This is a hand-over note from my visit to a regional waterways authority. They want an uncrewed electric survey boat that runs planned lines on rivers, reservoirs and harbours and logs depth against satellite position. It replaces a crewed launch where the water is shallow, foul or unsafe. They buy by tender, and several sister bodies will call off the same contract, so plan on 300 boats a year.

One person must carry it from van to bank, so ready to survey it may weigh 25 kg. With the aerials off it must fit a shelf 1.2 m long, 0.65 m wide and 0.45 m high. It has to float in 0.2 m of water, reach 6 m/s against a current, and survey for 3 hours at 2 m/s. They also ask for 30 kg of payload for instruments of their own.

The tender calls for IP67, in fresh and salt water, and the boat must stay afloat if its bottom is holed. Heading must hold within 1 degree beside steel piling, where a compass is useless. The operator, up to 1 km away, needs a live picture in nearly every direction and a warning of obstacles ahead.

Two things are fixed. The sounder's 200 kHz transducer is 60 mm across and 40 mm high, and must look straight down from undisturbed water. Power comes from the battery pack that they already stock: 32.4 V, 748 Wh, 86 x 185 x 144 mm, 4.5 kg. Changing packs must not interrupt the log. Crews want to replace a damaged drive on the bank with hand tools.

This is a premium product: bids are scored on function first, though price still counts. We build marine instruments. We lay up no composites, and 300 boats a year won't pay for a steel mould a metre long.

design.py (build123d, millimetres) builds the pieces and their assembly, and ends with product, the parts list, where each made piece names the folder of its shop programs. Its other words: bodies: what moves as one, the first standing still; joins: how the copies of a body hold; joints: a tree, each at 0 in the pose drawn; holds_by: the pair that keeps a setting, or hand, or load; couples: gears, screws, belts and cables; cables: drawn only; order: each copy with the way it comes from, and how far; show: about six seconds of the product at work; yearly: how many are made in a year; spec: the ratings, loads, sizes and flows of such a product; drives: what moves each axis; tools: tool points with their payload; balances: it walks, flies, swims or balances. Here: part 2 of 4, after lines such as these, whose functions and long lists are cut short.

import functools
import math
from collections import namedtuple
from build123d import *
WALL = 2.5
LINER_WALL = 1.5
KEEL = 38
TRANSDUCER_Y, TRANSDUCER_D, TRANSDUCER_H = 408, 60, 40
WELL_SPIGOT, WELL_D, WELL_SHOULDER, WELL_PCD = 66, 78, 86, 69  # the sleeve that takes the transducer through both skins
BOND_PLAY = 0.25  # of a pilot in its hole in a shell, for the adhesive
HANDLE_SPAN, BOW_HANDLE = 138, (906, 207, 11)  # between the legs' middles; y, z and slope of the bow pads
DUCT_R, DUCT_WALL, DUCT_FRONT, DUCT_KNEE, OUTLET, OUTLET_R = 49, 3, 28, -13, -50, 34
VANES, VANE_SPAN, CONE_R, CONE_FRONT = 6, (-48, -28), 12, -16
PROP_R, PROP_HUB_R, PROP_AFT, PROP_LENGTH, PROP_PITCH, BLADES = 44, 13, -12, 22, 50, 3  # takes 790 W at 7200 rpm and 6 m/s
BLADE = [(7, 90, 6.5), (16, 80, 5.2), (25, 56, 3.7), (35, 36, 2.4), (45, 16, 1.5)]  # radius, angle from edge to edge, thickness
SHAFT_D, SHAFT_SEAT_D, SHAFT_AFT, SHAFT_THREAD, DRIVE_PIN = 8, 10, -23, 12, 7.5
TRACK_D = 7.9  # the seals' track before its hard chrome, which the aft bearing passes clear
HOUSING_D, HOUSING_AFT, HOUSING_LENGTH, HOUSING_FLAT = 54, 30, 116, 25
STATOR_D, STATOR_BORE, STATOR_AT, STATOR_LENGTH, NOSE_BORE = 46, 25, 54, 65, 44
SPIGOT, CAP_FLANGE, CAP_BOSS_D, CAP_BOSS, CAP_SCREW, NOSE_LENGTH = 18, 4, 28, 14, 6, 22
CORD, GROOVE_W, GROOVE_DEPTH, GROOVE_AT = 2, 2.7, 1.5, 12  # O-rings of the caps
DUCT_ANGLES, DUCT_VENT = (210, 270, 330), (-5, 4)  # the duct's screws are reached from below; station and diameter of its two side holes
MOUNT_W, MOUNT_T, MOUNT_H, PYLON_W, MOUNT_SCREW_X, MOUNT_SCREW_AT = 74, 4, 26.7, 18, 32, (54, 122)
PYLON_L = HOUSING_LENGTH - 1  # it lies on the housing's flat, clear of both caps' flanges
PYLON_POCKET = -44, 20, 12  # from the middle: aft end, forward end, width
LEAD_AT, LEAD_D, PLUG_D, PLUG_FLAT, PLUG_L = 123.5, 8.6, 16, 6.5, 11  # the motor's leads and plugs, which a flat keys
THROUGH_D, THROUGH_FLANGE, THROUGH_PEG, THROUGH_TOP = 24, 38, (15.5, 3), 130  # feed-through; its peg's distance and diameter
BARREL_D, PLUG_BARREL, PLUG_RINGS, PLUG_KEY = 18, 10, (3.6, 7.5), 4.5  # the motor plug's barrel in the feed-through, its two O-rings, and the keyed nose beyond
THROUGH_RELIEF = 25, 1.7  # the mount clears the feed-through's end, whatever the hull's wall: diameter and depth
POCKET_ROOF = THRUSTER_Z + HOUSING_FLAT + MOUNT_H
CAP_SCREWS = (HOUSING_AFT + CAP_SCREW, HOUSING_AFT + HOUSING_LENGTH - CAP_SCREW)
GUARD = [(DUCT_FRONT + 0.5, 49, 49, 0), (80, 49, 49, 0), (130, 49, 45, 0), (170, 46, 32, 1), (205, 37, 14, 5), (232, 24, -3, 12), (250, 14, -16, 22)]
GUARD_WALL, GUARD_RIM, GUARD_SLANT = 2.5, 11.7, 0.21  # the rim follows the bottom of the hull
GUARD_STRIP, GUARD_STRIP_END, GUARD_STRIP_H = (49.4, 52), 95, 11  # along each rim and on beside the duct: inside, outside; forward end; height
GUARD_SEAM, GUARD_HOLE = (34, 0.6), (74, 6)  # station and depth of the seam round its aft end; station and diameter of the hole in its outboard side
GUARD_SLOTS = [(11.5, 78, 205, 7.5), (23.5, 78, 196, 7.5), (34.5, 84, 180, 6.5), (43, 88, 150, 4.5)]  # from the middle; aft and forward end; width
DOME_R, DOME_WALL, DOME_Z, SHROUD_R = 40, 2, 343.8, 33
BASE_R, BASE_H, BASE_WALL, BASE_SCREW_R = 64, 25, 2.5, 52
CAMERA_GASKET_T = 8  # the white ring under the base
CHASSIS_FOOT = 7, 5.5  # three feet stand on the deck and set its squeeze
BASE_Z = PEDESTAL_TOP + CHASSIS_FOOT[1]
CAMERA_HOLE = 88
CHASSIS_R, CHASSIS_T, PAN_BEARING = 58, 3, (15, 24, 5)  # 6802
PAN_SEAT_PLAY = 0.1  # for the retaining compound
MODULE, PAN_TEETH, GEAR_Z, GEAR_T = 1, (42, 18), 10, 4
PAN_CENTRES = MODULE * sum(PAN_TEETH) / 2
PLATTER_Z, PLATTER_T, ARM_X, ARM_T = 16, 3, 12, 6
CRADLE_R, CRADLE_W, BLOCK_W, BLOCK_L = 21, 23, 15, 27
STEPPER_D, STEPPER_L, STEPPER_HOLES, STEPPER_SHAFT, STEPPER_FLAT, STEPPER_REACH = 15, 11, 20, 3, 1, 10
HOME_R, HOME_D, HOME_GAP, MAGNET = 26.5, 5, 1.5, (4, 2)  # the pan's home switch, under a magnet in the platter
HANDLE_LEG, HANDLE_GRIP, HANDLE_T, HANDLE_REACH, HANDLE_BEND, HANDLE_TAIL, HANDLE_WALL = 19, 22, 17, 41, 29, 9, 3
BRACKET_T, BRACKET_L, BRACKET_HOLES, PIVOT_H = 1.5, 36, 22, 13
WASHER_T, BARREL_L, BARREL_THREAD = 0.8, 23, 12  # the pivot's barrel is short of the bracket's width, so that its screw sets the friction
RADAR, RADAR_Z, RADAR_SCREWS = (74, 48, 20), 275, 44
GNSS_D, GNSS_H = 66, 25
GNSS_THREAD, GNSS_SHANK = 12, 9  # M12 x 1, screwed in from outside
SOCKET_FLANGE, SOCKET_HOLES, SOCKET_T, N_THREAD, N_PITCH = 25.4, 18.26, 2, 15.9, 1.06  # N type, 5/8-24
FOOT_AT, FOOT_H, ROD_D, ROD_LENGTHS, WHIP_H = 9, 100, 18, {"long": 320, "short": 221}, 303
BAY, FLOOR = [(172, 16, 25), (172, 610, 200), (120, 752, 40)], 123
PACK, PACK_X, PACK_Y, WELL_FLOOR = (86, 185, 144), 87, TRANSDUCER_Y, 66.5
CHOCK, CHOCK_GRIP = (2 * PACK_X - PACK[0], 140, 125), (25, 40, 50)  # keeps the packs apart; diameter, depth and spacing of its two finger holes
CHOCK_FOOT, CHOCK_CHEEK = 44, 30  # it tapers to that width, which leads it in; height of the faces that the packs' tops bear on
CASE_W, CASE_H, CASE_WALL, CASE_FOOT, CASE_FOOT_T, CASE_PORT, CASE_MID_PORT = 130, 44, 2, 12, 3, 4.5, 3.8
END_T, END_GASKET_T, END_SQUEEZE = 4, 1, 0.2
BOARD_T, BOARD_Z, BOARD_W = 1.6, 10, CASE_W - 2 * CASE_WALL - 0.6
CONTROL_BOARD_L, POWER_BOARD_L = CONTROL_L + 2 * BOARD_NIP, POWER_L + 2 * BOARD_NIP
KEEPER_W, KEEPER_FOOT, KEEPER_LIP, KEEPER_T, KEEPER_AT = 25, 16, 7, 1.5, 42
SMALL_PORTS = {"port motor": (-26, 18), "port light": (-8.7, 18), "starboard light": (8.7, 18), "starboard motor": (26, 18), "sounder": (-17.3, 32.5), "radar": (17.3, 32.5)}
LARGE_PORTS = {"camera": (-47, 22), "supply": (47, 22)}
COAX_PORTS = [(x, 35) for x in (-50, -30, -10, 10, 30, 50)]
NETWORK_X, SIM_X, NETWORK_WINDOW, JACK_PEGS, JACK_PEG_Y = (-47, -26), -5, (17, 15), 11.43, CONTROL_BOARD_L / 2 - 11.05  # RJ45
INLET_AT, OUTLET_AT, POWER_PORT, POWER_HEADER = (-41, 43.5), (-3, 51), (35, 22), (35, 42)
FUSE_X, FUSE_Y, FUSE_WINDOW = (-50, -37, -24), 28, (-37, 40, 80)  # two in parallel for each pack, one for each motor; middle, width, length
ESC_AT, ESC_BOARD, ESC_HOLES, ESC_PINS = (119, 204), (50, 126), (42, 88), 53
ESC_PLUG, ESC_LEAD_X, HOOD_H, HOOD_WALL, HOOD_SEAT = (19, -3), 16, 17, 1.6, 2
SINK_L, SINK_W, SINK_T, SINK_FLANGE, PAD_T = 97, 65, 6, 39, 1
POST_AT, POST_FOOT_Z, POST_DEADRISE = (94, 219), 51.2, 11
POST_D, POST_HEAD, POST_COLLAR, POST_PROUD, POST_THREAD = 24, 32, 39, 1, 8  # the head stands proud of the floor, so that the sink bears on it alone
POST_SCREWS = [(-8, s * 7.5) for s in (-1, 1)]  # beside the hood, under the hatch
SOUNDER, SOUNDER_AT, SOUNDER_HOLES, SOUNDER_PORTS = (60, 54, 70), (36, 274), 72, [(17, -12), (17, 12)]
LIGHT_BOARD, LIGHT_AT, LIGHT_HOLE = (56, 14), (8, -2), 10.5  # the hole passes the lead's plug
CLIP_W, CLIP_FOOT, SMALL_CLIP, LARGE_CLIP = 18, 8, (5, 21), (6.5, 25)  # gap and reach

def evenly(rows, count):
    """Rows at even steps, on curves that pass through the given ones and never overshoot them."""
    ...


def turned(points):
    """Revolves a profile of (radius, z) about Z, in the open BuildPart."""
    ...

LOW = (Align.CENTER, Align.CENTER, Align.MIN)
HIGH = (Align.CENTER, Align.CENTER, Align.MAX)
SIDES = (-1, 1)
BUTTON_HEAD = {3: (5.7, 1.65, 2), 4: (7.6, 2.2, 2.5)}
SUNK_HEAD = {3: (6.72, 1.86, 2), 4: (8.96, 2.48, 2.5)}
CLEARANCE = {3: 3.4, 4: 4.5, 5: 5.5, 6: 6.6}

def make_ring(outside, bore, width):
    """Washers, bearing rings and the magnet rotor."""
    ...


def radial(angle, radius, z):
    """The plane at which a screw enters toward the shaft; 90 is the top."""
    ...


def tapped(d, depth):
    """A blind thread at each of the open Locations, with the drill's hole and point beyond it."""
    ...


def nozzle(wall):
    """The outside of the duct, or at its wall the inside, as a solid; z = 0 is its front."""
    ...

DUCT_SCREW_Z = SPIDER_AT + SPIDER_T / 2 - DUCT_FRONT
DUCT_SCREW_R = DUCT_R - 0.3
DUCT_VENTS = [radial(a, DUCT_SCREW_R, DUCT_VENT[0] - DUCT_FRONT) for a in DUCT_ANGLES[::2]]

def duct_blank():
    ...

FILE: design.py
def make_duct():
    head = SUNK_HEAD[3][0] / 2
    with BuildPart() as duct:
        add(duct_blank())
        with Locations(*(radial(a, DUCT_SCREW_R, DUCT_SCREW_Z) for a in DUCT_ANGLES)):
            Cylinder(CLEARANCE[3] / 2, 2 * DUCT_WALL + 2, mode=Mode.SUBTRACT)
            with Locations((0, 0, 1)):
                Cone(0, head + 1, head + 1, align=HIGH, mode=Mode.SUBTRACT)
        with Locations(*DUCT_VENTS):
            Cylinder(DUCT_VENT[1] / 2, 2 * DUCT_WALL + 2, mode=Mode.SUBTRACT)
    return duct.part


def tail_cone(wall):
    end = OUTLET - CONE_FRONT
    with BuildPart() as body:
        turned([(0, 0), (CONE_R - wall - 0.3 + 0.3 * wall, 0), (CONE_R - wall, VANE_SPAN[1] - CONE_FRONT), (CONE_R - wall - 3, -21 + wall / 2), (3.5 - wall / 2, end + 2 + wall), (0, end + 1.2 * wall)])
    return body.part


def make_vane_star():
    """Six vanes round a tail cone; their tips lie in the nozzle. z = 0 is the front of the cone."""
    aft, fore = (z - CONE_FRONT for z in VANE_SPAN)
    duct_room = Pos(0, 0, DUCT_FRONT - CONE_FRONT) * nozzle(DUCT_WALL)
    with BuildPart() as vane:
        with BuildSketch(Plane.YZ):
            Polygon((-0.5, aft), (0.5, aft), (1, fore), (-1, fore), align=None)
        extrude(amount=DUCT_R)
        add(duct_room, mode=Mode.INTERSECT)
    cone, room = tail_cone(0), tail_cone(2)
    with BuildPart() as star:
        add(cone)
        with PolarLocations(0, VANES):
            add(vane.part)
        add(room, mode=Mode.SUBTRACT)
    return star.part


def make_propeller(hand):
    """Constant pitch; hand = 1 is right-handed about +z. The drive pin lies in the slot at its front."""
    def section(radius, sweep, thick):
        """A slice of the blade, square to its radius, on the screw surface."""
        def point(u, side):
            across = radius * math.tan(math.radians(sweep) * u / 2)
            return (radius, hand * across, PROP_LENGTH / 2 + PROP_PITCH * sweep * u / 720 + side * (0.6 + (thick - 1.2) / 2 * (1 - u * u)))
        steps = [k / 3 for k in range(-3, 4)]
        return Wire([Edge.make_spline([point(u, 1) for u in steps], parameters=steps), Edge.make_line(point(1, 1), point(1, -1)),
                     Edge.make_spline([point(-u, -1) for u in steps], parameters=steps), Edge.make_line(point(-1, -1), point(-1, 1))])
    slices = Solid.make_loft([section(*row) for row in BLADE])
    with BuildPart() as blade:
        add(slices)
        Cylinder(PROP_R, PROP_LENGTH, align=LOW, mode=Mode.INTERSECT)
    with BuildPart() as propeller:
        turned([(0, 0), (PROP_HUB_R - 2, 0), (PROP_HUB_R, 12), (PROP_HUB_R, PROP_LENGTH), (0, PROP_LENGTH)])
        with PolarLocations(0, BLADES):
            add(blade.part)
        Hole(TRACK_D / 2 + 0.125)
        with Locations((0, 0, DRIVE_PIN - PROP_AFT - 1.5)):
            Box(17, 3.2, 6, align=LOW, mode=Mode.SUBTRACT)
    return propeller.part


def mount_screws():
    return [(s * MOUNT_SCREW_X, z - HOUSING_AFT - HOUSING_LENGTH / 2) for s in SIDES for z in MOUNT_SCREW_AT]


LEAD_Y = LEAD_AT - HOUSING_AFT - HOUSING_LENGTH / 2
MOUNT_R, PLUG_SEAT, LEAD_SEAL = 16, (12, 5), (12.2, 1.15)  # the seats: diameter and depth
PLUG_LOBE = 4.8, 6  # clocks the plug in its seat: how far aft, and its diameter
MOUNT_CHAMFER = 2  # clears the blend round the pocket's roof
PLUG_Z, SLEEVE_END, SLEEVE_WALL = MOUNT_H - THROUGH_RELIEF[1], NOSE_BORE / 2 - HOUSING_FLAT, 0.35


def pylon_pocket():
    aft, fore, wide = PYLON_POCKET
    with BuildSketch() as pocket:
        with Locations((0, (aft + fore) / 2)):
            SlotOverall(fore - aft, wide, rotation=90)
    return pocket.sketch


def make_mount():
    """Plate and pylon; the plate is drawn solid against the hull. z = 0 is the face on the motor, y runs forward from its middle."""
    with BuildPart() as mount:
        with BuildSketch():
            SlotOverall(PYLON_L, PYLON_W, rotation=90)
        extrude(amount=MOUNT_H - MOUNT_T)
        with BuildSketch(Plane.XY.offset(MOUNT_H)):
            RectangleRounded(MOUNT_W, HOUSING_LENGTH + 2, MOUNT_R)
        extrude(amount=-MOUNT_T)
        chamfer(mount.faces().sort_by(Axis.Z)[-1].edges(), MOUNT_CHAMFER)
        with Locations(Plane.XY.offset(MOUNT_H)):
            with Locations(*mount_screws()):
                Hole(CLEARANCE[5] / 2)
            with GridLocations(0, HOUSING_LENGTH - 2 * CAP_SCREW, 1, 2):
                CounterSinkHole(CLEARANCE[4] / 2, SUNK_HEAD[4][0] / 2, counter_sink_angle=90)
            with Locations((0, LEAD_Y)):
                CounterBoreHole(LEAD_D / 2, PLUG_SEAT[0] / 2, THROUGH_RELIEF[1] + PLUG_SEAT[1])
                Cylinder(THROUGH_RELIEF[0] / 2, THROUGH_RELIEF[1], align=HIGH, mode=Mode.SUBTRACT)
            with Locations((0, LEAD_Y - PLUG_LOBE[0])):
                Cylinder(PLUG_LOBE[1] / 2, THROUGH_RELIEF[1] + PLUG_SEAT[1], align=HIGH, mode=Mode.SUBTRACT)
        extrude(pylon_pocket(), MOUNT_H, dir=(0, 0, 1), mode=Mode.SUBTRACT)
        with Locations((0, LEAD_Y)):
            Cylinder(LEAD_SEAL[0] / 2, LEAD_SEAL[1], align=LOW, mode=Mode.SUBTRACT)
    return mount.part


def make_lead_sleeve():
    """Lines the way of the leads through the housing's wall and the pylon."""
    return make_ring(LEAD_D - 0.1, LEAD_D - 0.1 - 2 * SLEEVE_WALL, PLUG_Z - PLUG_SEAT[1] - SLEEVE_END)


def plug_nose(play):
    """The section of both motor plugs; its flat faces forward."""
    with BuildSketch() as section:
        Circle(PLUG_D / 2 + play)
        split(bisect_by=Plane.XZ.offset(-PLUG_FLAT - play))
    return section.sketch


def ring_grooves(bore, play, heights):
    """The stretch of a spigot's profile that holds an O-ring at each of these heights."""
    r, floor = (bore - play) / 2, bore / 2 - GROOVE_DEPTH
    return [p for z in heights for p in ((r, z - GROOVE_W / 2), (floor, z - GROOVE_W / 2), (floor, z + GROOVE_W / 2), (r, z + GROOVE_W / 2))]


def make_motor_plug():
    """Potted in the mount. Its O-rings seal on the feed-through's bore, so that their squeeze doesn't depend on how deep it goes in."""
    r, roof = (BARREL_D - 0.2) / 2, THROUGH_RELIEF[1]
    with BuildPart() as plug:
        turned([(0, 0), (r, 0), *ring_grooves(BARREL_D, 0.2, [roof + z for z in PLUG_RINGS]), (r, roof + PLUG_BARREL), (0, roof + PLUG_BARREL)])
        extrude(Pos(0, 0, roof + PLUG_BARREL) * plug_nose(0), PLUG_KEY, dir=(0, 0, 1))
        chamfer(plug.faces().sort_by(Axis.Z)[-1].edges(), 1)
        Cylinder(PLUG_SEAT[0] / 2 - 0.05, PLUG_SEAT[1], align=HIGH)
        with Locations((0, -PLUG_LOBE[0])):
            Cylinder(PLUG_LOBE[1] / 2 - 0.05, PLUG_SEAT[1], align=HIGH)
        Hole(LEAD_D / 2)
    return plug.part


def make_inboard_plug():
    with BuildPart() as plug:
        extrude(plug_nose(0), -PLUG_L)
        chamfer(plug.faces().sort_by(Axis.Z)[0].edges(), 1)
        turned([(0, 0), (10.5, 0), (10.5, 12), (6.5, 18), (0, 18)])
        Hole(LEAD_D / 2)
    return plug.part


THROUGH_H, THROUGH_SHOULDER = THROUGH_TOP - POCKET_ROOF, FLOOR - LINER_WALL - POCKET_ROOF
THROUGH_OUTSIDE = [(THROUGH_D / 2 - 0.4, 0), (THROUGH_D / 2, 0.4), *((d / 2, WALL) for d in (THROUGH_D, THROUGH_FLANGE)), *((d / 2, WALL + 2) for d in (THROUGH_FLANGE, THROUGH_D + 6)),
                   *((d / 2, THROUGH_SHOULDER) for d in (THROUGH_D + 6, THROUGH_D)), (THROUGH_D / 2, THROUGH_H - 1), (THROUGH_D / 2 - 1, THROUGH_H)]


def make_feed_through():
    """A socket at each end, bonded in both skins; z = 0 is its wet end, where a lead-in takes the plug's O-rings into the bore."""
    bore, deep = BARREL_D / 2, PLUG_BARREL + 1
    with BuildPart() as through:
        turned([(0, deep), (bore, deep), (bore, 1.6), (bore + 0.7, 0), *THROUGH_OUTSIDE, (0, THROUGH_H)])
        with Locations((0, -THROUGH_PEG[0], WALL)):
            Cylinder(THROUGH_PEG[1] / 2, WALL - BOND_PLAY, align=HIGH)
        for z, length in ((deep, PLUG_KEY), (THROUGH_H - PLUG_L - 1, PLUG_L + 1)):
            extrude(Pos(0, 0, z) * plug_nose(0.1), length, dir=(0, 0, 1), mode=Mode.SUBTRACT)
        Hole(LEAD_D / 2)
    return through.part


def guard_body(wall):
    """A scoop under the motor, open above. Its origin is on the shaft at the transom; z is up."""
    rows, wires = evenly(GUARD, 14), []
    for k, (y, half, depth, mid) in enumerate(rows):
        a, b = rows[max(k - 1, 0)], rows[min(k + 1, len(rows) - 1)]
        half, depth = (size - wall * math.hypot(1, (b[i] - a[i]) / (b[0] - a[0])) for i, size in ((1, half), (2, depth)))
        bowl = [(half * math.cos(t), y, mid - (mid + depth) * math.sin(t)) for t in (math.radians(4 + 21.5 * j) for j in range(9))]
        tops = [(s * (bowl[0][0] + 0.035 * (45 + wall - bowl[0][2])), y, 45 + wall) for s in (1, -1)]
        wires.append(Wire([Edge.make_line(tops[0], bowl[0]), Edge.make_spline(bowl, [(-0.035, 0, -1), (-0.035, 0, 1)], parameters=[12 * j * (half + mid + depth) / 65 for j in range(9)]),
                           Edge.make_line(bowl[-1], tops[1]), Edge.make_line(tops[1], tops[0])]))
    return Solid.make_loft(wires)


def guard_rim():
    return Plane((0, 0, GUARD_RIM), z_dir=(GUARD_SLANT, 0, 1))


def handed(port, side):
    return port.mirror(Plane.YZ) if side > 0 else port


GUARD_SEAT = -HOUSING_D / 2 - 4  # where the screws' heads bear


def guard_posts():
    with BuildPart() as posts:
        with Locations(*((0, y, -HOUSING_D / 2) for y in CAP_SCREWS)):
            Cone(6.9, 6.3, 26, align=HIGH)
    return posts.part


def guard_openings():
    with BuildPart() as openings:
        for x, aft, fore, wide in GUARD_SLOTS:
            ends = []
            for z, more in ((-DUCT_R - 1, 1.2), (GUARD_RIM - 11, 0)):
                with BuildSketch(Plane.XY.offset(z), mode=Mode.PRIVATE) as end:
                    with Locations((x, (aft + fore) / 2), (-x, (aft + fore) / 2)):
                        SlotOverall(fore - aft + more, wide + more - 0.6, rotation=90)
                ends.append(end.sketch.faces().sort_by(Axis.X))
            for pair in zip(*ends):
                loft(pair, ruled=True)
    return openings.part


def guard_strips():
    """The band along each rim, whose aft end runs on beside the duct."""
    inside, outside = GUARD_STRIP
    with BuildPart() as strips:
        for s in SIDES:
            low = GUARD_RIM - s * GUARD_SLANT * outside - GUARD_STRIP_H
            band = lambda y, a, b: Face(Wire.make_polygon([(s * a, y, low), (s * b, y, low), (s * (b + 0.5), y, low + 15), (s * (a - 0.3), y, low + 15)]))
            extrude(band(0, inside + 0.3, outside), DUCT_FRONT + 5, dir=(0, 1, 0))
            loft([band(y, DUCT_R - 1.5, b) for y, b in ((DUCT_FRONT + 0.5, outside), (GUARD_STRIP_END - 25, outside), (GUARD_STRIP_END, DUCT_R - 1))], ruled=True)
    return strips.part


def guard_blank():
    outside, room, posts, openings, strips = guard_body(0), guard_body(GUARD_WALL), guard_posts(), guard_openings(), guard_strips()
    seam = Pos(0, GUARD_SEAM[0]) * Box(3 * DUCT_R, 1, 3 * DUCT_R) - guard_body(GUARD_SEAM[1])
    with BuildPart() as guard:
        add(outside)
        add(seam, mode=Mode.SUBTRACT)
        add(strips)
        add(room - posts, mode=Mode.SUBTRACT)
        split(bisect_by=guard_rim(), keep=Keep.BOTTOM)
        add(openings, mode=Mode.SUBTRACT)
        with Locations(*((0, y, GUARD_SEAT) for y in CAP_SCREWS)):
            Cone(4.6, 4, 25, align=HIGH, mode=Mode.SUBTRACT)
            Cylinder(CLEARANCE[4] / 2, 10, mode=Mode.SUBTRACT)
    return guard.part


def make_guard(side):
    """The slotted intake guard; side = 1 is the starboard one, which mirrors the other."""
    blank = guard_blank()
    with BuildPart() as guard:
        add(blank)
        with Locations(Plane((-DUCT_R, GUARD_HOLE[0], 0), z_dir=(-1, 0, 0))):
            Cylinder(GUARD_HOLE[1] / 2, 4 * GUARD_WALL, mode=Mode.SUBTRACT)
    return handed(guard.part, side)


# ---------------------------------------------------------------- Camera. z = 0 is the underside of its base.
TILT_Z = DOME_Z - BASE_Z
BASE_SCREWS = [(BASE_SCREW_R * math.cos(math.radians(a)), BASE_SCREW_R * math.sin(math.radians(a))) for a in (90, 210, 330)]
PAN_BEARING_Z = GEAR_Z - 1 - PAN_BEARING[2]
DOME_FOOT, DOME_FLANGE_R = BASE_H - BASE_WALL - DOME_WALL, DOME_R + 3
PILOT = {2.2: 1.8, 2.9: 2.3}  # holes for thread-forming screws


def base_body(wall):
    with BuildPart() as body:
        with BuildSketch(Plane.XZ):
            with BuildLine():
                rim = Polyline((DOME_R + 7 - wall / 2, BASE_H - wall), (0, BASE_H - wall), (0, 0), (BASE_R - wall, 0), (BASE_R - wall - 0.3, 3))
                TangentArc(rim @ 1, rim @ 0, tangent=rim % 1)
            make_face()
        revolve(axis=Axis.Z)
    return body.part


def base_room():
    """What the core forms: the hollow, less the three screw bosses."""
    with BuildPart() as bosses:
        with Locations(*((x, y, CHASSIS_T) for x, y in BASE_SCREWS)):
            Cone(3, 3.4, BASE_H, align=LOW)
            Cone(PILOT[2.9] / 2 + 0.05, PILOT[2.9] / 2 - 0.1, 11, align=LOW, mode=Mode.SUBTRACT)
    return base_body(BASE_WALL) - bosses.part


def make_camera_base():
    outside, room = base_body(0), base_room()
    with BuildPart() as base:
        add(outside)
        add(room, mode=Mode.SUBTRACT)
        Cone(DOME_R + 0.2, DOME_R + 0.8, BASE_H, align=LOW, mode=Mode.SUBTRACT)
    return base.part


def bell(radius, foot, lean=0.0):
    """A half sphere about the tilt axis, on a skirt down to foot."""
    with BuildPart() as body:
        with BuildSketch(Plane.XZ):
            with BuildLine():
                skirt = Polyline((0, TILT_Z + radius), (0, foot), (radius + lean * (TILT_Z - foot), foot), (radius, TILT_Z + lean * radius))
                TangentArc(skirt @ 0, skirt @ 1, tangent=(1, 0))
            make_face()
        revolve(axis=Axis.Z)
    return body.part


def make_dome():
    outside, room = bell(DOME_R - 0.2, DOME_FOOT, 0.02), bell(DOME_R - 0.2 - DOME_WALL, DOME_FOOT, 0.02)
    with BuildPart() as dome:
        add(outside)
        with Locations((0, 0, DOME_FOOT)):
            Cone(DOME_FLANGE_R, DOME_FLANGE_R - 0.1, DOME_WALL, align=LOW)
        add(room, mode=Mode.SUBTRACT)
    return dome.part


def make_camera_gasket():
    with BuildPart() as gasket:
        with BuildSketch():
            Circle(BASE_R)
            Circle(CAMERA_HOLE / 2, mode=Mode.SUBTRACT)
            with Locations(*BASE_SCREWS):
                Circle(CHASSIS_FOOT[0] / 2 + 0.3, mode=Mode.SUBTRACT)
        extrude(amount=CAMERA_GASKET_T)
    return gasket.part


STOP_T = 1.4  # two of them leave 355 degrees


def stepper_holes(depth):
    """The shaft's hole and two pilots, at the open Locations."""
    Cylinder(STEPPER_SHAFT, 2 * depth, mode=Mode.SUBTRACT)
    with GridLocations(0, STEPPER_HOLES, 1, 2):
        Cylinder(PILOT[2.2] / 2, 2 * depth, mode=Mode.SUBTRACT)


def make_camera_chassis():
    _, seat, wide = PAN_BEARING
    with BuildPart() as chassis:
        Cylinder(CHASSIS_R, CHASSIS_T, align=LOW)
        Cylinder(seat / 2 + 3, PAN_BEARING_Z + wide, align=LOW)
        with Locations((PAN_CENTRES, 0)):
            with GridLocations(0, STEPPER_HOLES, 1, 2):
                Cylinder(2.8, 7, align=LOW)
            stepper_holes(8)
        with Locations((0, SHROUD_R + 1.5)):
            Box(4, 5, PLATTER_Z - 1, align=LOW)
            Box(STOP_T, 5, PLATTER_Z + PLATTER_T - 0.6, align=LOW)
        with Locations((0, 0, PAN_BEARING_Z + wide)):
            CounterBoreHole(seat / 2 - 1.5, (seat + PAN_SEAT_PLAY) / 2, wide)
        with Locations((0, -HOME_R)):
            Cylinder(HOME_D / 2 + 2, GEAR_Z - 1, align=LOW)
            Hole(HOME_D / 2 + 0.1)
        with Locations(*BASE_SCREWS):
            Cylinder(CHASSIS_FOOT[0] / 2, CHASSIS_FOOT[1], align=HIGH)
            Hole(CLEARANCE[3] / 2)
        with PolarLocations(30, 3, 140, 120):
            Hole(7)
    return chassis.part


def gear_outline(teeth, backlash=0.25):
    """Involute teeth, 20 degrees; a tooth points along +x."""
    pitch = MODULE * teeth / 2
    base, root, tip = pitch * math.cos(math.radians(20)), pitch - 1.25 * MODULE, pitch + MODULE
    involute = lambda r: math.tan(a := math.acos(min(base / r, 1))) - a
    half = lambda r: (math.pi * MODULE - backlash) / 4 / pitch + involute(pitch) - involute(r)
    flank = [root, (max(base, root) + pitch) / 2, pitch, (pitch + tip) / 2, tip]
    tooth = [(r, -half(r)) for r in flank] + [(r, half(r)) for r in flank[::-1]]
    return Face(Wire.make_polygon([(r * math.cos(a + k * math.tau / teeth), r * math.sin(a + k * math.tau / teeth)) for k in range(teeth) for r, a in tooth]))


def flatted(play):
    """The section of a stepper's shaft."""
    with BuildSketch() as section:
        Circle(STEPPER_SHAFT / 2 + play)
        split(bisect_by=Plane.YZ.offset(STEPPER_FLAT + play), keep=Keep.BOTTOM)
    return section.sketch


def make_pan_pinion():
    with BuildPart() as pinion:
        extrude(gear_outline(PAN_TEETH[1]), GEAR_T)
        Cylinder(4, GEAR_Z - CHASSIS_T - 0.5, align=HIGH)
        extrude(flatted(0.03), GEAR_Z, both=True, mode=Mode.SUBTRACT)
    return pinion.part


def make_yoke():
    """Hollow hub, pan wheel, platter and the two arms of the tilt axis."""
    top = PLATTER_Z + PLATTER_T
    wheel = Pos(0, 0, GEAR_Z) * Rot(0, 0, 180 / PAN_TEETH[0]) * gear_outline(PAN_TEETH[0])
    with BuildPart() as yoke:
        hub = (PAN_BEARING[0] - PAN_SEAT_PLAY) / 2
        turned([(5, PAN_BEARING_Z), (hub - 0.5, PAN_BEARING_Z), (hub, PAN_BEARING_Z + 0.5), (hub, GEAR_Z - 1), (8.8, GEAR_Z - 1), (8.8, PLATTER_Z), (SHROUD_R - 2.1, PLATTER_Z), (SHROUD_R - 2.1, top + 2),
                (SHROUD_R - 4, top + 2), (SHROUD_R - 4, top), (5, top)])
        extrude(wheel, GEAR_T)
        with Locations((0, 0, PLATTER_Z)):
            Cylinder(SHROUD_R - 1.5, PLATTER_T, align=LOW)
            with Locations((0, -SHROUD_R + 0.5)):
                Box(STOP_T, 5, PLATTER_T - 0.6, align=LOW)
        for s in SIDES:
            with BuildSketch(Plane.YZ.offset(s * ARM_X)):
                Polygon((-12, top), (12, top), (14, TILT_Z), (9, TILT_Z + 7), (-9, TILT_Z + 7), (-14, TILT_Z), align=None)
            extrude(amount=s * ARM_T)
        Hole(5)
        with Locations((0, -HOME_R, PLATTER_Z)):
            Cylinder(MAGNET[0] / 2 + 0.1, MAGNET[1], align=LOW, mode=Mode.SUBTRACT)
        with Locations(Plane((ARM_X + ARM_T, 0, TILT_Z), (0, 0, 1), (1, 0, 0))):
            stepper_holes(ARM_T + 1)
        with Locations(Plane((-ARM_X, 0, TILT_Z), z_dir=(1, 0, 0))):
            Cylinder(1.6, 2 * ARM_T + 1, mode=Mode.SUBTRACT)
    return yoke.part


def make_shroud():
    foot = PLATTER_Z + PLATTER_T
    outside, room = bell(SHROUD_R, foot), bell(SHROUD_R - 2, foot)
    with BuildPart() as shroud:
        add(outside)
        add(room, mode=Mode.SUBTRACT)
        with Locations((0, 15, TILT_Z + 15)):
            Box(BLOCK_W - 1, 44, 48, mode=Mode.SUBTRACT)
    return shroud.part


def make_cradle():
    """A drum about x that holds the camera block; z = 0 is the tilt axis."""
    with BuildPart() as cradle:
        Cylinder(CRADLE_R, CRADLE_W, rotation=(0, 90, 0))
        with Locations((0, CRADLE_R - BLOCK_L)):
            Box(BLOCK_W + 0.2, BLOCK_L + 1, BLOCK_W + 0.2, align=(Align.CENTER, Align.MIN, Align.CENTER), mode=Mode.SUBTRACT)
        with BuildSketch(Plane.YZ):  # the way of the cable
            Polygon((-5, 25), (-25, 25), (-25, -25), (6, -25), (6, 0), (-5, 0), align=None)
        extrude(amount=5, both=True, mode=Mode.SUBTRACT)
        extrude(Plane((CRADLE_W / 2, 0, 0), (0, 0, 1), (1, 0, 0)) * flatted(0.03), -CRADLE_W / 4, mode=Mode.SUBTRACT)
        with Locations(Plane((-CRADLE_W / 2, 0, 0), z_dir=(1, 0, 0))):
            Cylinder(1.5, CRADLE_W / 4, align=LOW, mode=Mode.SUBTRACT)
    return cradle.part


def make_camera_block():
    with BuildPart() as block:
        Box(BLOCK_W, BLOCK_W, BLOCK_L - 3, align=LOW)
        Cylinder(6, BLOCK_L + 6, align=LOW)
        with Locations((0, 0, BLOCK_L + 6)):
            Cone(3, 5, 1.5, align=HIGH, mode=Mode.SUBTRACT)
    return block.part


def make_home_switch():
    with BuildPart() as switch:
        Cylinder(HOME_D / 2, PLATTER_Z - HOME_GAP, align=LOW)
        chamfer(switch.edges().sort_by(Axis.Z)[-1], 0.5)
        Cylinder(HOME_D / 2 + 1.5, 2, align=HIGH)
    return switch.part


def make_stepper_case():
    with BuildPart() as case:
        Cylinder(STEPPER_D / 2, STEPPER_L, align=HIGH)
        with BuildSketch():
            SlotOverall(STEPPER_HOLES + 5, 6, rotation=90)
            with GridLocations(0, STEPPER_HOLES, 1, 2):
                Circle(1.2, mode=Mode.SUBTRACT)
        extrude(amount=-1)
        Cylinder(STEPPER_SHAFT / 2 + 0.03, 6, align=HIGH, mode=Mode.SUBTRACT)
    return case.part


def make_stepper_shaft():
    with BuildPart() as shaft:
        with Locations((0, 0, -5.9)):
            Cylinder(STEPPER_SHAFT / 2, 7.9, align=LOW)
        extrude(flatted(0), STEPPER_REACH)
    return shaft.part


# ---------------------------------------------------------------- Deck fittings
def handle_outline(inset):
    """The arch in the XY plane; its pivots lie on the x axis."""
    with BuildSketch() as outline:
        for grow, mode in ((1, Mode.ADD), (-1, Mode.SUBTRACT)):
            top, radius = HANDLE_REACH + grow * (HANDLE_GRIP / 2 - inset), HANDLE_BEND + grow * (HANDLE_LEG / 2 - inset)
            with Locations((0, top)):
                RectangleRounded(HANDLE_SPAN + grow * (HANDLE_LEG - 2 * inset), 4 * HANDLE_REACH, radius, align=(Align.CENTER, Align.MAX), mode=mode)
        split(bisect_by=Plane.XZ.offset(HANDLE_TAIL - inset), keep=Keep.BOTTOM)
    return outline.sketch


HANDLE_PEG = 30, 3  # from the middle, diameter


def handle_outside():
    with BuildPart() as body:
        extrude(handle_outline(0), HANDLE_T / 2, taper=2)
        fillet(body.faces().sort_by(Axis.Z)[-1].edges(), 6.5)
        with BuildSketch():  # finger ridges
            with Locations((0, HANDLE_REACH - HANDLE_GRIP / 2 + 0.5)):
                with GridLocations(21, 0, 3, 1):
                    SlotOverall(15, 5.6)
        extrude(amount=5, taper=14)
    return body.part


def handle_room():
    with BuildPart() as room:
        extrude(handle_outline(HANDLE_WALL), HANDLE_T / 2 - HANDLE_WALL, taper=2)
        fillet(room.faces().sort_by(Axis.Z)[-1].edges(), 3.5)
        with Locations(*((s * HANDLE_PEG[0], HANDLE_REACH) for s in SIDES)):
            Cone(2.9, 3.1, HANDLE_T / 2, align=LOW, mode=Mode.SUBTRACT)
    return room.part


def make_handle_half():
    """Two of them, peg in hole, are welded into a grip."""
    outside, room = handle_outside(), handle_room()
    with BuildPart() as half:
        add(outside)
        add(room, mode=Mode.SUBTRACT)
        with Locations((HANDLE_PEG[0], HANDLE_REACH)):
            Cone(HANDLE_PEG[1] / 2 - 0.3, HANDLE_PEG[1] / 2 - 0.1, 2.5, align=HIGH)
        with Locations((-HANDLE_PEG[0], HANDLE_REACH)):
            Cone(HANDLE_PEG[1] / 2, HANDLE_PEG[1] / 2 - 0.1, 5, align=LOW, mode=Mode.SUBTRACT)
        Cylinder(2.1, HANDLE_SPAN + 2 * HANDLE_LEG, rotation=(0, 90, 0), mode=Mode.SUBTRACT)
    return half.part


def make_pivot_barrel():
    """z = 0 is the underside of its head."""
    across, high, key = BUTTON_HEAD[4]
    with BuildPart() as barrel:
        turned([(0, BARREL_THREAD - BARREL_L), (1.5, BARREL_THREAD - BARREL_L), (1.5, -BARREL_L), (2, -BARREL_L), (2, 0), (across / 2, 0), (across / 2, 0.2 * high), (0.26 * across, high), (0, high)])
        with BuildSketch(Plane.XY.offset(high)):
            RegularPolygon(key / 2, 6, major_radius=False)
        extrude(amount=-0.55 * high, mode=Mode.SUBTRACT)
    return barrel.part


BRACKET_IN = HANDLE_LEG + 2 * WASHER_T
EAR_R, BRACKET_FOOT = 7, 4.5  # the ears' edges begin to slope 1.5 above that height


def ear_outline():
    """Seen along the pivot, from the top of the bend up."""
    with BuildSketch() as ear:
        with BuildLine():
            Polyline((-BRACKET_L / 2, BRACKET_FOOT + 1.5), (-BRACKET_L / 2, 2 * BRACKET_T), (BRACKET_L / 2, 2 * BRACKET_T), (BRACKET_L / 2, BRACKET_FOOT + 1.5), (0, PIVOT_H + 11), close=True)
        make_face()
        fillet(ear.vertices().sort_by(Axis.Y)[-1], EAR_R + 2)
        with Locations((0, PIVOT_H)):
            Circle(2.15, mode=Mode.SUBTRACT)
    return ear.sketch

def make_handle_bracket():
    ear = ear_outline()
    with BuildPart() as bracket:
        with BuildSketch(Plane.XZ):
            RectangleRounded(BRACKET_IN + 2 * BRACKET_T, 20, 2 * BRACKET_T, align=(Align.CENTER, Align.MIN))
            with Locations((0, BRACKET_T)):
                RectangleRounded(BRACKET_IN, 20, BRACKET_T, align=(Align.CENTER, Align.MIN), mode=Mode.SUBTRACT)
            split(bisect_by=Plane.XZ.offset(-2 * BRACKET_T))
        extrude(amount=BRACKET_L / 2, both=True)
        for s in SIDES:
            extrude(Plane.YZ.offset(s * BRACKET_IN / 2) * ear, BRACKET_T, dir=(s, 0, 0))
        with GridLocations(0, BRACKET_HOLES, 1, 2):
            Hole(CLEARANCE[4] / 2)
    return bracket.part


BACKING_T = SOCKET_PLATE_T = 5


def make_backing_plate():
    """Tapped M4 and bonded under the deck, so that a bracket is changed from outside."""
    with BuildPart() as plate:
        with BuildSketch():
            RectangleRounded(18, BRACKET_L - 2, 6)
            with GridLocations(0, BRACKET_HOLES, 1, 2):
                Circle(2, mode=Mode.SUBTRACT)
        extrude(amount=BACKING_T)
    return plate.part


SOCKET_HOLE = 13


def make_socket_plate():
    with BuildPart() as plate:
        with BuildSketch():
            RectangleRounded(SOCKET_FLANGE + 0.6, SOCKET_FLANGE + 0.6, 4)
            Circle(SOCKET_HOLE / 2, mode=Mode.SUBTRACT)
            with GridLocations(SOCKET_HOLES, SOCKET_HOLES, 2, 2):
                Circle(1.5, mode=Mode.SUBTRACT)
        extrude(amount=SOCKET_PLATE_T)
    return plate.part


def make_antenna_socket():
    with BuildPart() as socket:
        with BuildSketch():
            RectangleRounded(SOCKET_FLANGE, SOCKET_FLANGE, 3.5)
            with GridLocations(SOCKET_HOLES, SOCKET_HOLES, 2, 2):
                Circle(1.6, mode=Mode.SUBTRACT)
        extrude(amount=SOCKET_T)
        Cylinder(N_THREAD / 2, FOOT_AT + 9, align=LOW)
        Cylinder(SOCKET_HOLE / 2 - 0.5, 12, align=HIGH)
    return socket.part


def make_dust_cap():
    """The cap hangs on its strap, whose ring lies round the socket."""
    with BuildPart() as cap:
        with BuildSketch(Plane.YZ):
            with BuildLine():
                Polyline((-8.5, 0), (-17, 0), (-31, 9), (-31, 10.6), (-16.5, 1.2), (-8.5, 1.2), close=True)
            make_face()
        extrude(amount=4, both=True)
        Cylinder(9.8, 1.2, align=LOW)
        with Locations((0, -35, 9)):
            Cylinder(9.5, 12, align=LOW)
            with Locations((0, 0, 2.5)):
                Cylinder(N_THREAD / 2, 10, align=LOW, mode=Mode.SUBTRACT)
        Hole(N_THREAD / 2 - 0.1)
    return cap.part


def make_spring_foot():
    """Knurled nut, barrel spring and sleeve."""
    coils = []
    for k in range(18):
        r = 8.6 + 3.2 * max(0, 1 - abs(k - 10) / 5.5) ** 1.2
        coils += [(r - 1.3, 21 + 3 * k), (r, 21.9 + 3 * k), (r, 23.1 + 3 * k)]
    with BuildPart() as foot:
        turned([(N_THREAD / 2, 0), (10, 0), (10, 21), *coils, (7.3, 75), (10, 75), (10, FOOT_H), (6, FOOT_H), (6, FOOT_H - 12), (0, FOOT_H - 12), (0, 9), (N_THREAD / 2, 9)])
    return foot.part


def make_rod_antenna(length):
    with BuildPart() as rod:
        Cylinder(ROD_D / 2, length - 5, align=LOW)
        Cylinder(6, 10, align=HIGH)
        with Locations((0, 0, length)):
            Cylinder(11, 20, align=HIGH)
        fillet(rod.edges().sort_by(Axis.Z)[-1], 3)
    return rod.part


def make_whip_antenna():
    with BuildPart() as whip:
        turned([(N_THREAD / 2, 0), (10, 0), (10, 20), (6, 26), (4.5, 70), (2, 80), (2, WHIP_H - 18), (3.5, WHIP_H - 16), (4, WHIP_H - 2), (2.5, WHIP_H), (0, WHIP_H), (0, 9), (N_THREAD / 2, 9)])
    return whip.part


def make_satellite_antenna():
    with BuildPart() as antenna:
        with BuildSketch(Plane.XZ):
            with BuildLine():
                side = Polyline((0, GNSS_H), (0, -GNSS_SHANK), (GNSS_THREAD / 2, -GNSS_SHANK), (GNSS_THREAD / 2, 0), (GNSS_D / 2, 0), (GNSS_D / 2, 10.5), (GNSS_D / 2 - 0.5, 11), (GNSS_D / 2, 11.5), (GNSS_D / 2 - 0.4, GNSS_H - 4))
                TangentArc(side @ 0, side @ 1, tangent=(1, 0))
            make_face()
        revolve(axis=Axis.Z)
        fillet(antenna.edges().filter_by(GeomType.CIRCLE).filter_by_position(Axis.Z, GNSS_H - 4.1, GNSS_H - 3.9), 4)
    return antenna.part


def make_antenna_nut():
    with BuildPart() as nut:
        bore, high = GNSS_THREAD / 2, GNSS_SHANK - WALL
        turned([(bore, 0), (16, 0), (16, 1.5), (bore + 3, 1.5), (bore + 3, high), (bore, high)])
    return nut.part


def make_test_plug():
    """Keeps water out of the air chamber, which breathes into the bay through the membrane over its bore.
    With it out, the chamber is leak-tested, or sucked dry through a tube"""
    with BuildPart() as plug:
        turned([(0, 1.5), (3, 1.5), (3, -8), (GNSS_THREAD / 2, -8), (GNSS_THREAD / 2, 0), (9, 0), (9, 3), (0, 3)])
        Box(16, 3, 11, align=LOW)
    return plug.part


def make_radar():
    """z = 0 is its back."""
    with BuildPart() as radar:
        Box(*RADAR, align=LOW)
        fillet(radar.edges(), 4)
        Cylinder(4.5, 8, align=HIGH)
        with GridLocations(RADAR_SCREWS, 0, 2, 1):
            Cylinder(1.5, 9, align=LOW, mode=Mode.SUBTRACT)
    return radar.part


KNOB_STUD = 20


def make_wing_knob():
    with BuildPart() as knob:
        with BuildSketch(Plane.YZ):
            Polygon((-7, 9), (7, 9), (22, 17), (22, 26), (8, 25), (-8, 25), (-22, 26), (-22, 17), align=None)
        extrude(amount=4.5, both=True)
        fillet(knob.edges(), 2)
        turned([(0, -KNOB_STUD), (3, -KNOB_STUD), (3, 0), (6.5, 0), (7.5, 21), (5, 24), (0, 24)])
    return knob.part


BUTTON_THREAD = 22


def make_power_button():
    with BuildPart() as button:
        turned([(0, -30), (9, -30), (9, -16), (BUTTON_THREAD / 2, -16), (BUTTON_THREAD / 2, 0), (15, 0), (15, 1.5), (13, 3.5), (9.3, 3.5), (9.3, 2.5), (9, 2.5), (9, 3.8), (0, 3.8)])
    return button.part


def make_panel_nut(thread, flats):
    with BuildPart() as nut:
        with BuildSketch():
            RegularPolygon(flats / 2, 6, major_radius=False)
            Circle(thread / 2, mode=Mode.SUBTRACT)
        extrude(amount=3.5)
    return nut.part


def make_vent():
    with BuildPart() as vent:
        turned([(3, -8), (6, -8), (6, 0), (8.5, 0), (8.5, 4), (7, 5.5), (0, 5.5), (0, 3), (3, 3)])
    return vent.part


# ---------------------------------------------------------------- Equipment
CORNER_PORTS = [(s * (CASE_W / 2 - CASE_PORT), z) for s in SIDES for z in (CASE_PORT, CASE_H - CASE_PORT)]
MIDDLE_PORTS = [(0, CASE_MID_PORT), (0, CASE_H - CASE_MID_PORT)]  # keep the end plates from bowing off their gaskets
CASE_PORTS = CORNER_PORTS + MIDDLE_PORTS
ESC_SCREWS = [(a * ESC_HOLES[0] / 2, b * ESC_HOLES[1] / 2) for a in SIDES for b in SIDES]
BOARD_TOP, LIGHT_LEAD = BOARD_Z + BOARD_T, -22
# Flat connectors: length is the socket's from its pins, depth that of the mating, tail the plug's beyond the socket
Flat = namedtuple("Flat", "wide high poles pitch pin length depth tail")
QS8, XT60, MR60 = Flat(28, 14, 2, 14, 5, 25, 12, 24), Flat(15.6, 8.2, 2, 7.2, 2.5, 16.4, 7.5, 15), Flat(22.8, 8.2, 3, 7.2, 2.5, 16.4, 7.5, 15)
# Round connectors: the threads in the panel and of the coupling (diameter, pitch), reach of the coupling, the plug's diameter and length, and how far an angled one stands aside
Round = namedtuple("Round", "panel flats coupling reach d length aside")
M8, M12, SMA = Round((10, 1), 12, (8, 1), 8, 10, 30, 0), Round((16, 1.5), 19, (12, 1), 9, 15, 27, 26), Round((6.35, 0.706), 8, (6.35, 0.706), 6, 9, 14, 12)  # IEC 61076-2; SMA is 1/4-36
COLLAR, PANEL_THREAD, SHROUD_WALL = 3, 6, 0.9


def case_room():
    with BuildSketch() as room:
        with Locations((0, CASE_H / 2)):
            Rectangle(CASE_W - 2 * CASE_WALL, CASE_H - 2 * CASE_WALL)
        with Locations(*CASE_PORTS):
            RectangleRounded(6.2, 6.2, 2.5, mode=Mode.SUBTRACT)
        with Locations(*((s * (CASE_W / 2 - CASE_PORT + 1), z + math.copysign(1, z - CASE_H / 2)) for s in SIDES for _, z in CORNER_PORTS[:2])):
            Rectangle(4.2, 4.2, mode=Mode.SUBTRACT)
        with Locations(*((x, z + math.copysign(1, z - CASE_H / 2)) for x, z in MIDDLE_PORTS)):
            Rectangle(6.2, 3.2, mode=Mode.SUBTRACT)
    return room.sketch


def case_section():
    """The extrusion of both cases: feet, a slot for the board on each side, and six screw ports."""
    room = case_room()
    with BuildSketch() as section:
        RectangleRounded(CASE_W, CASE_H, 2, align=(Align.CENTER, Align.MIN))
        RectangleRounded(CASE_W + 2 * CASE_FOOT, CASE_FOOT_T, 0.8, align=(Align.CENTER, Align.MIN))
        add(room, mode=Mode.SUBTRACT)
        with Locations(*((s * (CASE_W / 2 - CASE_WALL - 0.75), z) for s in SIDES for z in (BOARD_Z - 0.75, BOARD_Z + BOARD_T + 1.05))):
            RectangleRounded(3, 1.5, 0.5)
        with Locations(*CASE_PORTS):
            Circle(PILOT[2.9] / 2, mode=Mode.SUBTRACT)
    return section.sketch


def fuse_window():
    x, wide, long = FUSE_WINDOW
    return Pos(x, 0, CASE_H) * RectangleRounded(wide, long, 4, mode=Mode.PRIVATE)


def make_case(length, screws, *windows):
    with BuildPart() as case:
        extrude(Plane.XZ * case_section(), length / 2, both=True)
        with Locations(*screws):
            Cylinder(CLEARANCE[4] / 2, CASE_FOOT_T, align=LOW, mode=Mode.SUBTRACT)
        for window in windows:
            extrude(window, -CASE_WALL, mode=Mode.SUBTRACT)
    return case.part


def make_keeper():
    """Its foot lies along +x, and its lip reaches over the case's foot along -x."""
    gap = CASE_FOOT_T + 0.1
    with BuildPart() as keeper:
        with BuildSketch(Plane.XZ):
            Polygon((0, 0), (KEEPER_FOOT, 0), (KEEPER_FOOT, KEEPER_T), (KEEPER_T, KEEPER_T), (KEEPER_T, gap + KEEPER_T), (-KEEPER_LIP, gap + KEEPER_T), (-KEEPER_LIP, gap), (0, gap), align=None)
        extrude(amount=KEEPER_W / 2, both=True)
        with Locations(*((0, s * KEEPER_W / 2, gap) for s in SIDES)):  # lead-ins
            Box(KEEPER_LIP, 1.2, 1.2, rotation=(45, 0, 0), align=(Align.MAX, Align.CENTER, Align.CENTER), mode=Mode.SUBTRACT)
    return keeper.part


def end_outline():
    with BuildSketch() as outline:
        with Locations((0, CASE_H / 2)):
            RectangleRounded(CASE_W + 2, CASE_H - 0.4, 3)
        with Locations(*CASE_PORTS):
            Circle(1.6, mode=Mode.SUBTRACT)
    return outline.sketch


NETWORK_Z, SERVICE_X = BOARD_TOP + NETWORK_WINDOW[1] / 2 - 0.5, (*NETWORK_X, SIM_X)
# An end plate's sockets (x, z, kind) and windows (x, z, width, height)
FRONT_PLATE = [(*p, SMA) for p in COAX_PORTS], [(x, NETWORK_Z, *NETWORK_WINDOW) for x in SERVICE_X]
BACK_PLATE = [*((*p, M8) for p in SMALL_PORTS.values()), *((*p, M12) for p in LARGE_PORTS.values())], []
POWER_PLATE = [(*POWER_PORT, M12)], [(x, BOARD_TOP + kind.high / 2, kind.wide + 0.6, kind.high + 0.6) for (x, _), kind in ((INLET_AT, QS8), (OUTLET_AT, XT60))]


def make_end_plate(sockets, windows):
    with BuildPart() as plate:
        with BuildSketch():
            add(end_outline())
            for x, z, kind in sockets:
                with Locations((x, z)):
                    Circle(kind.panel[0] / 2, mode=Mode.SUBTRACT)
            for x, z, wide, high in windows:
                with Locations((x, z)):
                    RectangleRounded(wide, high, 0.8, mode=Mode.SUBTRACT)
        extrude(amount=END_T)
    return plate.part


def make_end_gasket():
    with BuildPart() as gasket:
        with BuildSketch():
            add(end_outline())
            with Locations((0, CASE_H / 2)):
                RectangleRounded(CASE_W - 16, CASE_H - 7, 3, mode=Mode.SUBTRACT)
            with Locations(*MIDDLE_PORTS):
                RectangleRounded(10, 7.2, 2)
                Circle(1.6, mode=Mode.SUBTRACT)
        extrude(amount=END_GASKET_T)
    return gasket.part


def make_port_cover():
    with BuildPart() as cover:
        with BuildSketch():
            RectangleRounded(NETWORK_WINDOW[0] + 3, NETWORK_WINDOW[1] + 3, 2)
        extrude(amount=2)
        with BuildSketch():
            RectangleRounded(NETWORK_WINDOW[0] + 0.6, NETWORK_WINDOW[1] + 0.6, 1.3)
            offset(amount=-1.8, mode=Mode.SUBTRACT)
        extrude(amount=-END_T)
    return cover.part


FUSE_COVER_T, FUSE_COVER_LIP = 2.5, 5


def make_fuse_cover():
    """Its lip is pressed into the window, and it is peeled off by the tab at its aft edge."""
    _, wide, long = FUSE_WINDOW
    with BuildPart() as cover:
        with BuildSketch():
            RectangleRounded(wide + 8, long + 8, 8)
            with Locations((-wide / 2 - 4, 0)):
                RectangleRounded(24, 20, 6)
        extrude(amount=FUSE_COVER_T, taper=2)
        with BuildSketch():
            RectangleRounded(wide + 0.8, long + 0.8, 4.4)
            offset(amount=-FUSE_COVER_T, mode=Mode.SUBTRACT)
        extrude(amount=-FUSE_COVER_LIP, taper=1.5)
    return cover.part


def make_round_socket(kind):
    """z = 0 is the panel's face. Its own short lead, with a plug for the board, goes in through the panel's hole."""
    with BuildPart() as socket:
        Cylinder(kind.panel[0] / 2, PANEL_THREAD, align=HIGH)
        Cylinder(kind.coupling[0] / 2, COLLAR + kind.reach, align=LOW)
        with BuildSketch():
            RegularPolygon(kind.flats / 2, 6, major_radius=False)
        extrude(amount=COLLAR)
    return socket.part


def plug_tail(kind):
    """Where the lead leaves a round plug, in its socket's frame."""
    end = COLLAR + 1 + kind.length
    return (0, kind.aside, end - 0.4 * kind.d) if kind.aside else (0, 0, end)


def make_round_plug(kind):
    bore, r, start, seat = kind.coupling[0] / 2, kind.d / 2, COLLAR + 1, COLLAR + kind.reach
    with BuildPart() as plug:
        turned([(bore, start), (r, start), (r, seat + 2), (0.9 * r, seat + 3), (0.9 * r, start + kind.length), (0, start + kind.length), (0, seat), (bore, seat)])
        if kind.aside:
            with Locations(Plane(plug_tail(kind), z_dir=(0, 1, 0))):
                Cylinder(0.35 * kind.d, kind.aside, align=HIGH)
    return plug.part


def keyed(kind, inset=0.0):
    """A flat connector's section; two cut corners key it."""
    x, y, cut = kind.wide / 2 - inset, kind.high / 2 - inset, kind.high / 4 - 0.6 * inset
    return Face(Wire.make_polygon([(x, -y), (x, y), (cut - x, y), (-x, y - cut), (-x, cut - y), (cut - x, -y)]))


def poles(kind):
    return [(k - (kind.poles - 1) / 2) * kind.pitch for k in range(kind.poles)]


def make_flat_half(kind, on_board, nose):
    """A board's socket or its plug, both in one frame: the origin is on the board amid the pins, and the mouth faces +y. One has a nose, the other a shroud."""
    run = lambda inset, y0, y1, mode=Mode.ADD: extrude(Plane((0, y0, kind.high / 2), (1, 0, 0), (0, -1, 0)) * keyed(kind, inset), y1 - y0, dir=(0, 1, 0), mode=mode)
    mating = kind.length - kind.depth, kind.length
    with BuildPart() as half:
        if on_board:
            run(0, -kind.pin, mating[not nose])
            with Locations(*((x, 0) for x in poles(kind))):
                Cylinder(kind.pin / 2, BOARD_T + 1.5, align=HIGH)
        else:
            run(0, mating[nose], kind.length + kind.tail)
        run(SHROUD_WALL + 0.05 * nose, *mating, Mode.ADD if nose else Mode.SUBTRACT)
    return half.part


def make_board(width, length, holes=()):
    with BuildPart() as board:
        with BuildSketch():
            RectangleRounded(width, length, 1)
            for x, y, d in holes:
                with Locations((x, y)):
                    Circle(d / 2, mode=Mode.SUBTRACT)
        extrude(amount=BOARD_T)
    return board.part


def pin_holes(kind, x, y):
    return [(x + dx, y, kind.pin + 0.2) for dx in poles(kind)]


def make_power_board():
    sockets = [hole for kind, (x, y) in ((QS8, INLET_AT), (XT60, OUTLET_AT)) for s in SIDES for hole in pin_holes(kind, x, s * y)]
    return make_board(BOARD_W, POWER_BOARD_L, sockets)


def make_control_board():
    return make_board(BOARD_W, CONTROL_BOARD_L, [(x + s * JACK_PEGS / 2, JACK_PEG_Y, 3.25) for x in NETWORK_X for s in SIDES])


def make_motor_board():
    """Both sockets stand beyond the ends of the heat sink."""
    return make_board(*ESC_BOARD, [*((*p, 3.2) for p in ESC_SCREWS), *pin_holes(XT60, 0, ESC_PINS), *pin_holes(MR60, 0, -ESC_PINS)])


def make_light_board():
    return make_board(*LIGHT_BOARD)


POST_H, POST_FOOT = FLOOR + POST_PROUD - POST_FOOT_Z, Plane.XY.rotated((0, -POST_DEADRISE, 0))
POST_SEAT, POST_LEDGE = WALL + 0.1, FLOOR - LINER_WALL - POST_FOOT_Z  # its flange is bonded on the hull, its collar under the inner skin
POST_END, POST_WAIST, POST_NECK = -3, (8.5, POST_H - 13), POST_LEDGE - 2
POST_TOP = [(POST_HEAD / 2 - 0.5, POST_H), (POST_HEAD / 2, POST_H - 0.5), (POST_HEAD / 2, POST_LEDGE), (POST_COLLAR / 2, POST_LEDGE)]
POST_BLANK = [(0, POST_H), *POST_TOP, (POST_COLLAR / 2, POST_NECK), (POST_HEAD / 2, POST_NECK), (POST_HEAD / 2, POST_WAIST[1]), (POST_D / 2, POST_WAIST[1]),
              (POST_D / 2, POST_WAIST[0]), (POST_COLLAR / 2, POST_WAIST[0]), (POST_COLLAR / 2, POST_END), (0, POST_END)]
SINK_SCREWS = [(POST_AT[0] - ESC_AT[0] + x, POST_AT[1] - ESC_AT[1] + y) for x, y in POST_SCREWS]


def make_heat_post():
    """Takes a motor controller's 10 W (20 at peak) to the water, at about 2.3 K/W from the sink. Its wet foot lies flush in the bottom,
    which rises toward +x; the form of the inner skin holds it upright while its adhesive cures"""
    with BuildPart() as post:
        turned(POST_BLANK)
        split(bisect_by=POST_FOOT.offset(POST_SEAT))
        with Locations(POST_FOOT):
            Cylinder(POST_D / 2, POST_SEAT, align=LOW)
        with Locations(*((x, y, POST_H) for x, y in POST_SCREWS)):
            tapped(4, POST_THREAD)
    return post.part


def make_heat_sink():
    """A flat bar under the board, screwed on its post with thermal paste; the port one lies the other way up."""
    with BuildPart() as sink:
        with Locations((-SINK_FLANGE, 0)):
            Box(SINK_W, SINK_L, SINK_T, align=(Align.MIN, Align.CENTER, Align.CENTER))
        with Locations(*ESC_SCREWS):
            Hole(1.5)
        with Locations(*SINK_SCREWS):
            Hole(CLEARANCE[4] / 2)
    return sink.part


def make_thermal_pad():
    with BuildPart() as pad:
        with BuildSketch():
            RectangleRounded(ESC_BOARD[0], SINK_L, 1)
            with Locations(*ESC_SCREWS):
                Circle(1.6, mode=Mode.SUBTRACT)
        extrude(amount=PAD_T)
    return pad.part


HOOD_FOOT = -BOARD_T - 0.5  # z = 0 is the top of the board


def hood_body(wall):
    with BuildPart() as body:
        with BuildSketch(Plane.XY.offset(HOOD_FOOT)):
            RectangleRounded(*(size + 0.7 + 2 * (HOOD_WALL - wall) for size in ESC_BOARD), 2.9 - wall)
        extrude(amount=HOOD_H - wall - HOOD_FOOT, taper=1)
        fillet(body.faces().sort_by(Axis.Z)[-1].edges(), 2.3 - wall)
    return body.part


def hood_room():
    """What the core forms: the hollow less the four bosses, and the notches for both sockets and the signal lead."""
    body = hood_body(HOOD_WALL)
    with BuildPart() as room:
        add(body)
        with Locations(*ESC_SCREWS):
            Cone(4.5, 4.8, HOOD_H, align=LOW, mode=Mode.SUBTRACT)
        for x, s, wide, high in ((0, 1, XT60.wide, XT60.high), (0, -1, MR60.wide, MR60.high), (ESC_LEAD_X, -1, 3, 4.5)):
            with BuildSketch(Plane.XY.offset(HOOD_FOOT)):
                with Locations((x, s * ESC_BOARD[1] / 2)):
                    Rectangle(wide + 1.6, 8)
            extrude(amount=high + 0.3 - HOOD_FOOT, taper=3)
    return room.part


def make_controller_hood():
    """Keeps drips, fingers and dropped things off a motor controller."""
    outside, room = hood_body(0), hood_room()
    with BuildPart() as hood:
        add(outside)
        add(room, mode=Mode.SUBTRACT)
        with Locations(*((x, y, HOOD_SEAT) for x, y in ESC_SCREWS)):
            Cone(3.05, 3.35, HOOD_H, align=LOW, mode=Mode.SUBTRACT)
            Cylinder(CLEARANCE[3] / 2, HOOD_SEAT, align=HIGH, mode=Mode.SUBTRACT)
    return hood.part


def make_sounder():
    with BuildPart() as sounder:
        Box(*SOUNDER, align=LOW)
        fillet(sounder.edges().filter_by(Axis.Z), 6)
        with BuildSketch():
            RectangleRounded(SOUNDER_HOLES + 12, 24, 5)
            with GridLocations(SOUNDER_HOLES, 0, 2, 1):
                Circle(CLEARANCE[4] / 2, mode=Mode.SUBTRACT)
        extrude(amount=CASE_FOOT_T)
        with Locations((0, 0, SOUNDER[2])):
            with Locations((-10, 0)):
                Box(28, 28, 2, mode=Mode.SUBTRACT)  # 1.46 inch display
            with Locations(*SOUNDER_PORTS):
                Cylinder(M8.coupling[0] / 2, COLLAR + M8.reach, align=LOW)
    return sounder.part


WELL_H, WELL_THREAD, TRANSDUCER_FLANGE, WELL_RINGS = WELL_FLOOR - KEEL, 10, 4, (10, 19)
WELL_FOOT = [(WELL_SPIGOT / 2 - 0.4, 0), (WELL_SPIGOT / 2, 0.4), (WELL_SPIGOT / 2, WALL), (WELL_D / 2, WALL), (WELL_D / 2, WELL_H - 9), (WELL_SHOULDER / 2, WELL_H - 5)]
WELL_HEAD = [*((d / 2, WELL_H - LINER_WALL) for d in (WELL_SHOULDER, WELL_D)), (WELL_D / 2, WELL_H - 0.4), (WELL_D / 2 - 0.4, WELL_H)]
WELL_OUTSIDE, WELL_BORE = WELL_FOOT + WELL_HEAD, [(TRANSDUCER_D / 2 + 0.7, WELL_H), (TRANSDUCER_D / 2, WELL_H - 2), (TRANSDUCER_D / 2, 0)]
WELL_SCREWS = [(WELL_PCD / 2 * math.cos(math.radians(a)), WELL_PCD / 2 * math.sin(math.radians(a))) for a in (90, 210, 330)]


def make_transducer_well():
    """Bonded in the hull and the inner skin; z = 0 is flush with the keel."""
    with BuildPart() as well:
        turned(WELL_OUTSIDE + WELL_BORE)
        with Locations(*((x, y, WELL_H) for x, y in WELL_SCREWS)):
            tapped(4, WELL_THREAD)
    return well.part


TRANSDUCER_LEAD = 0, -31, TRANSDUCER_H - 4


def make_transducer():
    """It is drawn out upward, with the boat ashore. Its lead leaves aft, below the packs' way."""
    r, top, grooves = TRANSDUCER_D / 2 - 0.1, WELL_H + TRANSDUCER_FLANGE, ring_grooves(TRANSDUCER_D, 0.2, WELL_RINGS)
    with BuildPart() as transducer:
        turned([(0, 0), (r - 0.5, 0), (r, 0.5), *grooves, (r, WELL_H), (WELL_D / 2, WELL_H), (WELL_D / 2, top), (r - 3, top), (r - 4, TRANSDUCER_H), (0, TRANSDUCER_H)])
        with Locations(Plane(TRANSDUCER_LEAD, z_dir=(0, 1, 0))):
            Cylinder(3.3, 8, align=LOW)
        with Locations(*WELL_SCREWS):
            Hole(CLEARANCE[4] / 2)
    return transducer.part


PACK_SOCKET, PACK_PLUG = -70, (32, 26, 16)  # from the middle of the pack, under the hatch


def make_battery_pack():
    with BuildPart() as pack:
        Box(*PACK, align=LOW)
        fillet(pack.edges(), 6)
        extrude(Pos(0, PACK_SOCKET, PACK[2]) * keyed(QS8, SHROUD_WALL), QS8.depth, dir=(0, 0, -1), mode=Mode.SUBTRACT)
        with Locations((0, 0, PACK[2])):
            with Locations((0, PACK_SOCKET + 23)):
                Box(36, 12, 1.6, mode=Mode.SUBTRACT)  # charge display
            with Locations((0, 18)):
                Box(60, 56, 44, mode=Mode.SUBTRACT)  # grip
                Box(16, 56, 8, align=HIGH)
    return pack.part


def make_pack_plug():
    with BuildPart() as plug:
        Box(*PACK_PLUG, align=LOW)
        fillet(plug.edges().filter_by(Axis.Z), 3)
        extrude(keyed(QS8, SHROUD_WALL + 0.05), QS8.depth - 0.5, dir=(0, 0, -1))
    return plug.part


CHOCK_SIDE = [(CHOCK_FOOT / 2, 0), (CHOCK[0] / 2, CHOCK[2] - CHOCK_CHEEK), (CHOCK[0] / 2, CHOCK[2])]
CHOCK_SECTION = [*CHOCK_SIDE, *((-x, z) for x, z in CHOCK_SIDE[::-1])]


def make_pack_chock():
    """Stands on the skids, under the buckles; the straps draw both packs against it."""
    d, deep, spacing = CHOCK_GRIP
    with BuildPart() as chock:
        with BuildSketch(Plane.XZ):
            Polygon(*CHOCK_SECTION, align=None)
        extrude(amount=CHOCK[1] / 2, both=True)
        with Locations((0, 0, CHOCK[2])):
            with GridLocations(0, spacing, 1, 2):
                Cylinder(d / 2, deep, align=HIGH, mode=Mode.SUBTRACT)
    return chock.part


def make_cable_clip(gap, reach):
    """Its foot lies along +x from the post, and its arm reaches over the cables along -x."""
    with BuildPart() as clip:
        with BuildSketch(Plane.XZ):
            Polygon((0, 0), (CLIP_FOOT, 0), (CLIP_FOOT, 1), (1.5, 1), (1.5, gap + 1.2), (-reach, gap + 1.2), (-reach, gap - 1.5), (1.5 - reach, gap), (0, gap), align=None)
        extrude(amount=CLIP_W / 2, both=True)
    return clip.part
